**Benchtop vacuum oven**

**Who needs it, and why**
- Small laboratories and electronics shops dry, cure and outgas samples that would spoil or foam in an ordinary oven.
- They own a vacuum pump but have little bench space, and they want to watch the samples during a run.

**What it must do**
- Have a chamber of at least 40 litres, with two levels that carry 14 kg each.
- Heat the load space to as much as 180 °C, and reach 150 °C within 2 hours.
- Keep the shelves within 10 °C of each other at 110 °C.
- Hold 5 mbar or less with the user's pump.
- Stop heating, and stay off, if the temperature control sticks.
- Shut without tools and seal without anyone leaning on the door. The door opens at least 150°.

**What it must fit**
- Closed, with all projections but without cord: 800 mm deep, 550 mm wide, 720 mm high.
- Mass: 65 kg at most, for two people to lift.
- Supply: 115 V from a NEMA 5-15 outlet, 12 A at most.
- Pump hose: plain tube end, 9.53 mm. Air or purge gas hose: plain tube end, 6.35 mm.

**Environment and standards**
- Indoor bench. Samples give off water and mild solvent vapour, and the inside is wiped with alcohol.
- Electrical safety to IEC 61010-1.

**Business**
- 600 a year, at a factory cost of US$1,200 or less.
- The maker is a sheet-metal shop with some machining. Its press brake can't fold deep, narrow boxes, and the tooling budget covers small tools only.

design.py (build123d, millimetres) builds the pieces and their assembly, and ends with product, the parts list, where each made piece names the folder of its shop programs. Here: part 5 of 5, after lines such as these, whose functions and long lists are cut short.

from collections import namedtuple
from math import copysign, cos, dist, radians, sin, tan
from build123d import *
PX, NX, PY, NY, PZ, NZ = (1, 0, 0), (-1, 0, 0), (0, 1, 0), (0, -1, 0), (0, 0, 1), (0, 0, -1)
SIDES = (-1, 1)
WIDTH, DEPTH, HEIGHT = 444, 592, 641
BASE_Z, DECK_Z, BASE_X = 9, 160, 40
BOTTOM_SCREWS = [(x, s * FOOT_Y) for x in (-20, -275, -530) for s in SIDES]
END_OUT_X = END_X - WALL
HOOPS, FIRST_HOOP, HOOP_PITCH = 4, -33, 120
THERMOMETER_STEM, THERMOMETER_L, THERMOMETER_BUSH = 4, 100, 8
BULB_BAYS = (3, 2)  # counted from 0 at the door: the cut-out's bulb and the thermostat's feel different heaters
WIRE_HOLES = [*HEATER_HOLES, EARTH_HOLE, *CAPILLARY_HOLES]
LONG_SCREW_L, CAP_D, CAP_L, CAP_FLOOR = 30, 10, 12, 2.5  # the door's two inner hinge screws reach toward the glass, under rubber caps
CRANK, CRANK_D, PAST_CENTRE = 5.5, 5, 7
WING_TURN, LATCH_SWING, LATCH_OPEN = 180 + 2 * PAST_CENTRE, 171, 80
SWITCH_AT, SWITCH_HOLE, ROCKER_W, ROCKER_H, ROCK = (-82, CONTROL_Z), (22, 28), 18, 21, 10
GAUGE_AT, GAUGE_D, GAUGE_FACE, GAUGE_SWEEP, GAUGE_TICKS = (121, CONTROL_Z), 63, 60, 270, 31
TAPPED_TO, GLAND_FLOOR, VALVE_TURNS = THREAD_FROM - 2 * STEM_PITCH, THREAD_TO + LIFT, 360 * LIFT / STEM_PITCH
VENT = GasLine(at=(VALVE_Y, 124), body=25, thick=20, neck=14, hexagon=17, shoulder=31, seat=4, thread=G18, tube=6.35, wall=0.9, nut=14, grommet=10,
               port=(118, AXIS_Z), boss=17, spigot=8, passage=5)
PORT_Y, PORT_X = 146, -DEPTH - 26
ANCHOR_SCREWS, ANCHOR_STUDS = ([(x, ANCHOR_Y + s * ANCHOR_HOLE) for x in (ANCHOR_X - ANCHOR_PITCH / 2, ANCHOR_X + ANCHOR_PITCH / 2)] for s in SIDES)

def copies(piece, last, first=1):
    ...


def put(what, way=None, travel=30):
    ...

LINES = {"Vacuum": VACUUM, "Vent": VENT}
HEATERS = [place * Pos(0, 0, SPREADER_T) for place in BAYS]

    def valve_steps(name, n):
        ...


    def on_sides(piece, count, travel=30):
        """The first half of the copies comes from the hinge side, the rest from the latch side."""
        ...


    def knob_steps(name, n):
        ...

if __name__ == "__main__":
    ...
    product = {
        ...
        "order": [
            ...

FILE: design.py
            {"group": "panel", "steps": [
                put("Control panel-1"), put("Panel earth stud-1", NX), put("Bezel gasket-1", PX),
                put(["Gauge case-1", "Gauge dial-1", "Gauge pointer-1", "Gauge window-1"], PX, 60),
                put("Gauge clamp-1", NX, 50), put(copies("Gauge nut", 2), NX), put("Gauge seal-1", NX), put("Gauge connector-1", NX),
                put(["Switch case-1", "Switch rocker-1"], PX, 40), put(["Thermostat-1", "Thermostat spindle-1"], NX), put(copies("Thermostat screw", 2), PX),
                *valve_steps("Vent", 2), *knob_steps("Vent", 2), *valve_steps("Vacuum", 1), *knob_steps("Vacuum", 1), *knob_steps("Dial", 3),
                put("Dial cap-1", PX), put("Lamp-1", PX, 40)]},
            put("@panel", PX, 700), put(copies("Panel screw", 6), PX),
            {"group": "vent line", "steps": [put("Tee-1"), put("Link tube-1", PX), put("Vent tube-1", NX),
                                             put("Gauge tube-1", [0, GAUGE_AT[0] - VENT.at[0], GAUGE_AT[1] - VENT.at[1]])]},
            put("@vent line", NX, 600), put("Vacuum tube-1", NX, 600),  # the nuts at the chamber are tightened and leak-tested while its back is bare
            {"put": ["Vacuum clamp-1", "Vent clamp-1"], "path": [[0, 10, 0], [0, 0, -DECK_Z]]}, {"group": "bracket", "steps": [put("Port bracket-1"), put(copies("Bracket nut", 4), PY)]},
            put("@bracket", NZ, DECK_Z), put(copies("Stud nut", 4, 3), NZ), put(["Vacuum clamp-2", "Vent clamp-2"], NY), put(copies("Clamp screw", 4), NY, 50),
            *on_sides("Notched pad", len(HEATERS)), put(copies("Ceiling pad", HOOPS - len(BULB_BAYS)), PZ),
            put("Back pad-1", NX, 130), put("Port pad-1", PY, 120), put("Back wool-1", NX, 100), put("Port wool-1", PY, 120), put(copies("Deck grommet", len(WIRE_HOLES), len(WIRE_HOLES) - 1), PZ),
            {"group": "service panel", "steps": [
                put("Service panel-1"), put("Earth stud-7", PX),
                put(["Vacuum grommet-1", "Vent grommet-1", "Fuse holder-1", "Cord gland-1"], NX, 50), put(["Fuse nut-1", "Gland nut-1", "Cutout-1"], PX, 50),
                put("Cutout washer-1", NX), put("Cutout nut-1", NX)]},
            put("@service panel", NX, 50), put(copies("Rear screw", 4), NX),
            *[put(layer, PZ) for layer in (["Cutout bulb-1", "Sensing bulb-1"], copies("Bulb clip", 2), copies("Clip washer", 4), copies("Clip nut", 4))], put("Plug-1", NX),
            *[put(copies(piece, last, first), way, travel) for first, last, way, travel in ((2, 6, NZ, DECK_Z), (7, 7, PX, 15), (8, 8, NX, 15)) for piece in ("Lock washer", "Earth nut")],
            put(copies("Bulb pad", 2), PZ), put("Side wool-1", NY, 60), put("Side wool-2", PY, 60), put("Top wool-1", PZ), {"put": copies("Lacing wire", 2), "in_place": "tied"},
            {"group": "bottom", "steps": [put("Bottom plate-1"), put("Earth tab-2", PZ)]},
            put("@bottom", NZ), put(copies("Bottom screw", len(BOTTOM_SCREWS + ANCHOR_SCREWS)), NZ), put(copies("Foot", 4), NZ), put(copies("Foot screw", 4), NZ),
            {"group": "cover", "steps": [put("Cover-1"), put(["Hinge bar-1", "Earth tab-4"], PY), put("Cover side-1", PY), put("Latch plate-1", NY)]},
            put("@cover", PZ, 500), put(copies("Cover screw", 4), NY), put(copies("Cover screw", 8, 5), PY),
            {"group": "back", "steps": [put("Rear panel-1"), put("Earth tab-6", PX)]}, put("@back", NX), put(copies("Rear screw", 14, 5), NX),
            {"group": "upper shelf", "steps": [put("Shelf-2"), put("Thermometer bracket-1", PX, 60), put(copies("Shelf screw", 2), PY), put(copies("Shelf nut", 2), NY, 50),
                                               put("Thermometer-1", PX, THERMOMETER_L + 30), put("Thermometer nut-1", NX, THERMOMETER_L + 30)]},
            put("Gasket-1", PX), *[{"put": [copy], "path": [[0, 0, 8], [520, 0, 0]]} for copy in ("Shelf-1", "@upper shelf")],
            {"group": "door", "steps": [
                put("Door pan-1"), put(copies("Guard stud", 4), PX), put(copies("Door hinge plate", 2), PY), put("Keeper plate-1", NY), put(copies("Door return", 2) + copies("Pane stud", 6) + copies("Spare stud", 4), NX),
                put(copies("Spare nut", 4) + copies("Pane spacer", 6), NX), put(copies("Pane spring", 6), NX),
                {"group": "glazing", "steps": [put("Pane-1"), *[step for n, way, inward in ((1, NZ, PZ), (2, PZ, NZ)) for step in (
                    {"group": f"rail {n}", "steps": [put(f"Pane rail-{n}"), put(f"Rail strip-{n}", PX), put(f"Edge pad-{n}", inward)]}, put(f"@rail {n}", way))]]},
                put("@glazing", NX), put(copies("Pane nut", 6), NX), put("Keeper-1", PY), put(copies("Keeper screw", 3), PY),
                put(copies("Guard spacer", 4), PX), {"group": "guard", "steps": [put("Guard pane-1"), put(copies("Guard grommet", 4), PX)]}, put("@guard", PX),
                put(copies("Guard washer", 4), PX), put(copies("Guard nut", 4), PX)]},
            put("@door", PX, 60),
            *[step for n in (1, 2) for step in (
                {"group": f"hinge {n}", "steps": [put(f"Hinge leaf-{n}"), put(f"Hinge pin-{n}", PZ, 70), put(f"Hinge leaf-{n + 2}", PZ, 70)]}, put(f"@hinge {n}", NY))],
            put(copies("Hinge washer", 8), NY), put(copies("Hinge screw", 6) + copies("Long hinge screw", 2), NY, 40),
            *[{"put": [f"Screw cap-{i + 1}"], "path": [[0, CAP_L - 1, 0], [-17, 0, 0], [0, 0, -40 * s], [0, -60, 0]]} for i, s in enumerate(SIDES)],
            {"group": "latch", "steps": [
                put("Latch hub-1"), put("Latch wing-1", NY), put("Wave washer-1", NY), put("Latch sleeve-1", NY), put("Latch disc-1", NY), put("Grooved pin-1", PY),
                put("Latch hook-1", PX, 50), put("Crank pin-1", NY), put("Latch base-1", NY), put("Pivot rivet-1", PZ, 50)]},
            {"put": ["@latch"], "path": [[6, 0, 0], [0, 30, 0]]}, put(copies("Latch washer", 2), PY), put(copies("Latch screw", 2), PY),
        ],
        "show": [
            {"move": {"wing fold": 90}, "seconds": 0.3},
            {"move": {"wing turn": WING_TURN}, "seconds": 0.5},
            {"move": {"latch swing": LATCH_OPEN}, "seconds": 0.3},
            {"move": {"door": 110}, "seconds": 1.2},
            {"move": {"door": 0}, "seconds": 1},
            {"move": {"latch swing": 0}, "seconds": 0.3},
            {"move": {"wing turn": 0}, "seconds": 0.5},
            {"move": {"wing fold": 0}, "seconds": 0.2},
            {"move": {"vacuum valve": 1080, "gauge": GAUGE_SWEEP - 5}, "seconds": 1},
            {"move": {"power switch": 2 * ROCK, "dial": 200}, "seconds": 0.6},
            {"light": True, "seconds": 0.4},
            {"move": {"vacuum valve": 0}, "seconds": 0.5},
            {"move": {"vent valve": 720, "gauge": 0}, "seconds": 0.7},
        ],
        "spec": {
            "size": [705, 470, HEIGHT],
            "grams": 49000,
            "volts": 115, "watts": 1000,
            "hot": {copy: 450 for copy in copies("Heater element", len(HEATERS))},
            "range_c": [35, 210], "bake_c": 210, "mbar": 1,
            "vacuum": [*copies("Chamber half", 2), "Chamber back-1", "Pane-1", "Gasket-1", *copies("Shelf", 2), "Thermometer-1", "Thermometer bracket-1",
                       "Vacuum boss-1", "Vent boss-1", "Vacuum tube-1", "Vent tube-1"],
            "flows": [{"of": "air", "bar": 1, "in": [PORT_X + 2, PORT_Y, line.at[1]], "out": [END_OUT_X, *line.port], "bore": bore_d,
                       "open": {f"{name.lower()} valve": VALVE_TURNS}, "shut": {f"{name.lower()} valve": 0}} for (name, line), bore_d in zip(LINES.items(), (4, 2))],
            "loads": [{"in": "Chamber half-1", "bar": 1}],  # it presses from outside, at full vacuum
            "work": [{"drive": "wing turn", "by": "hand", "out": "hook", "travel": 2 * CRANK, "newtons": 60}],
            "mates": [[f"{name} port-1", f"weld end {line.tube}", [PORT_X, PORT_Y, line.at[1]], NX] for name, line in LINES.items()],  # plain tube ends that take a hose
        },
    }
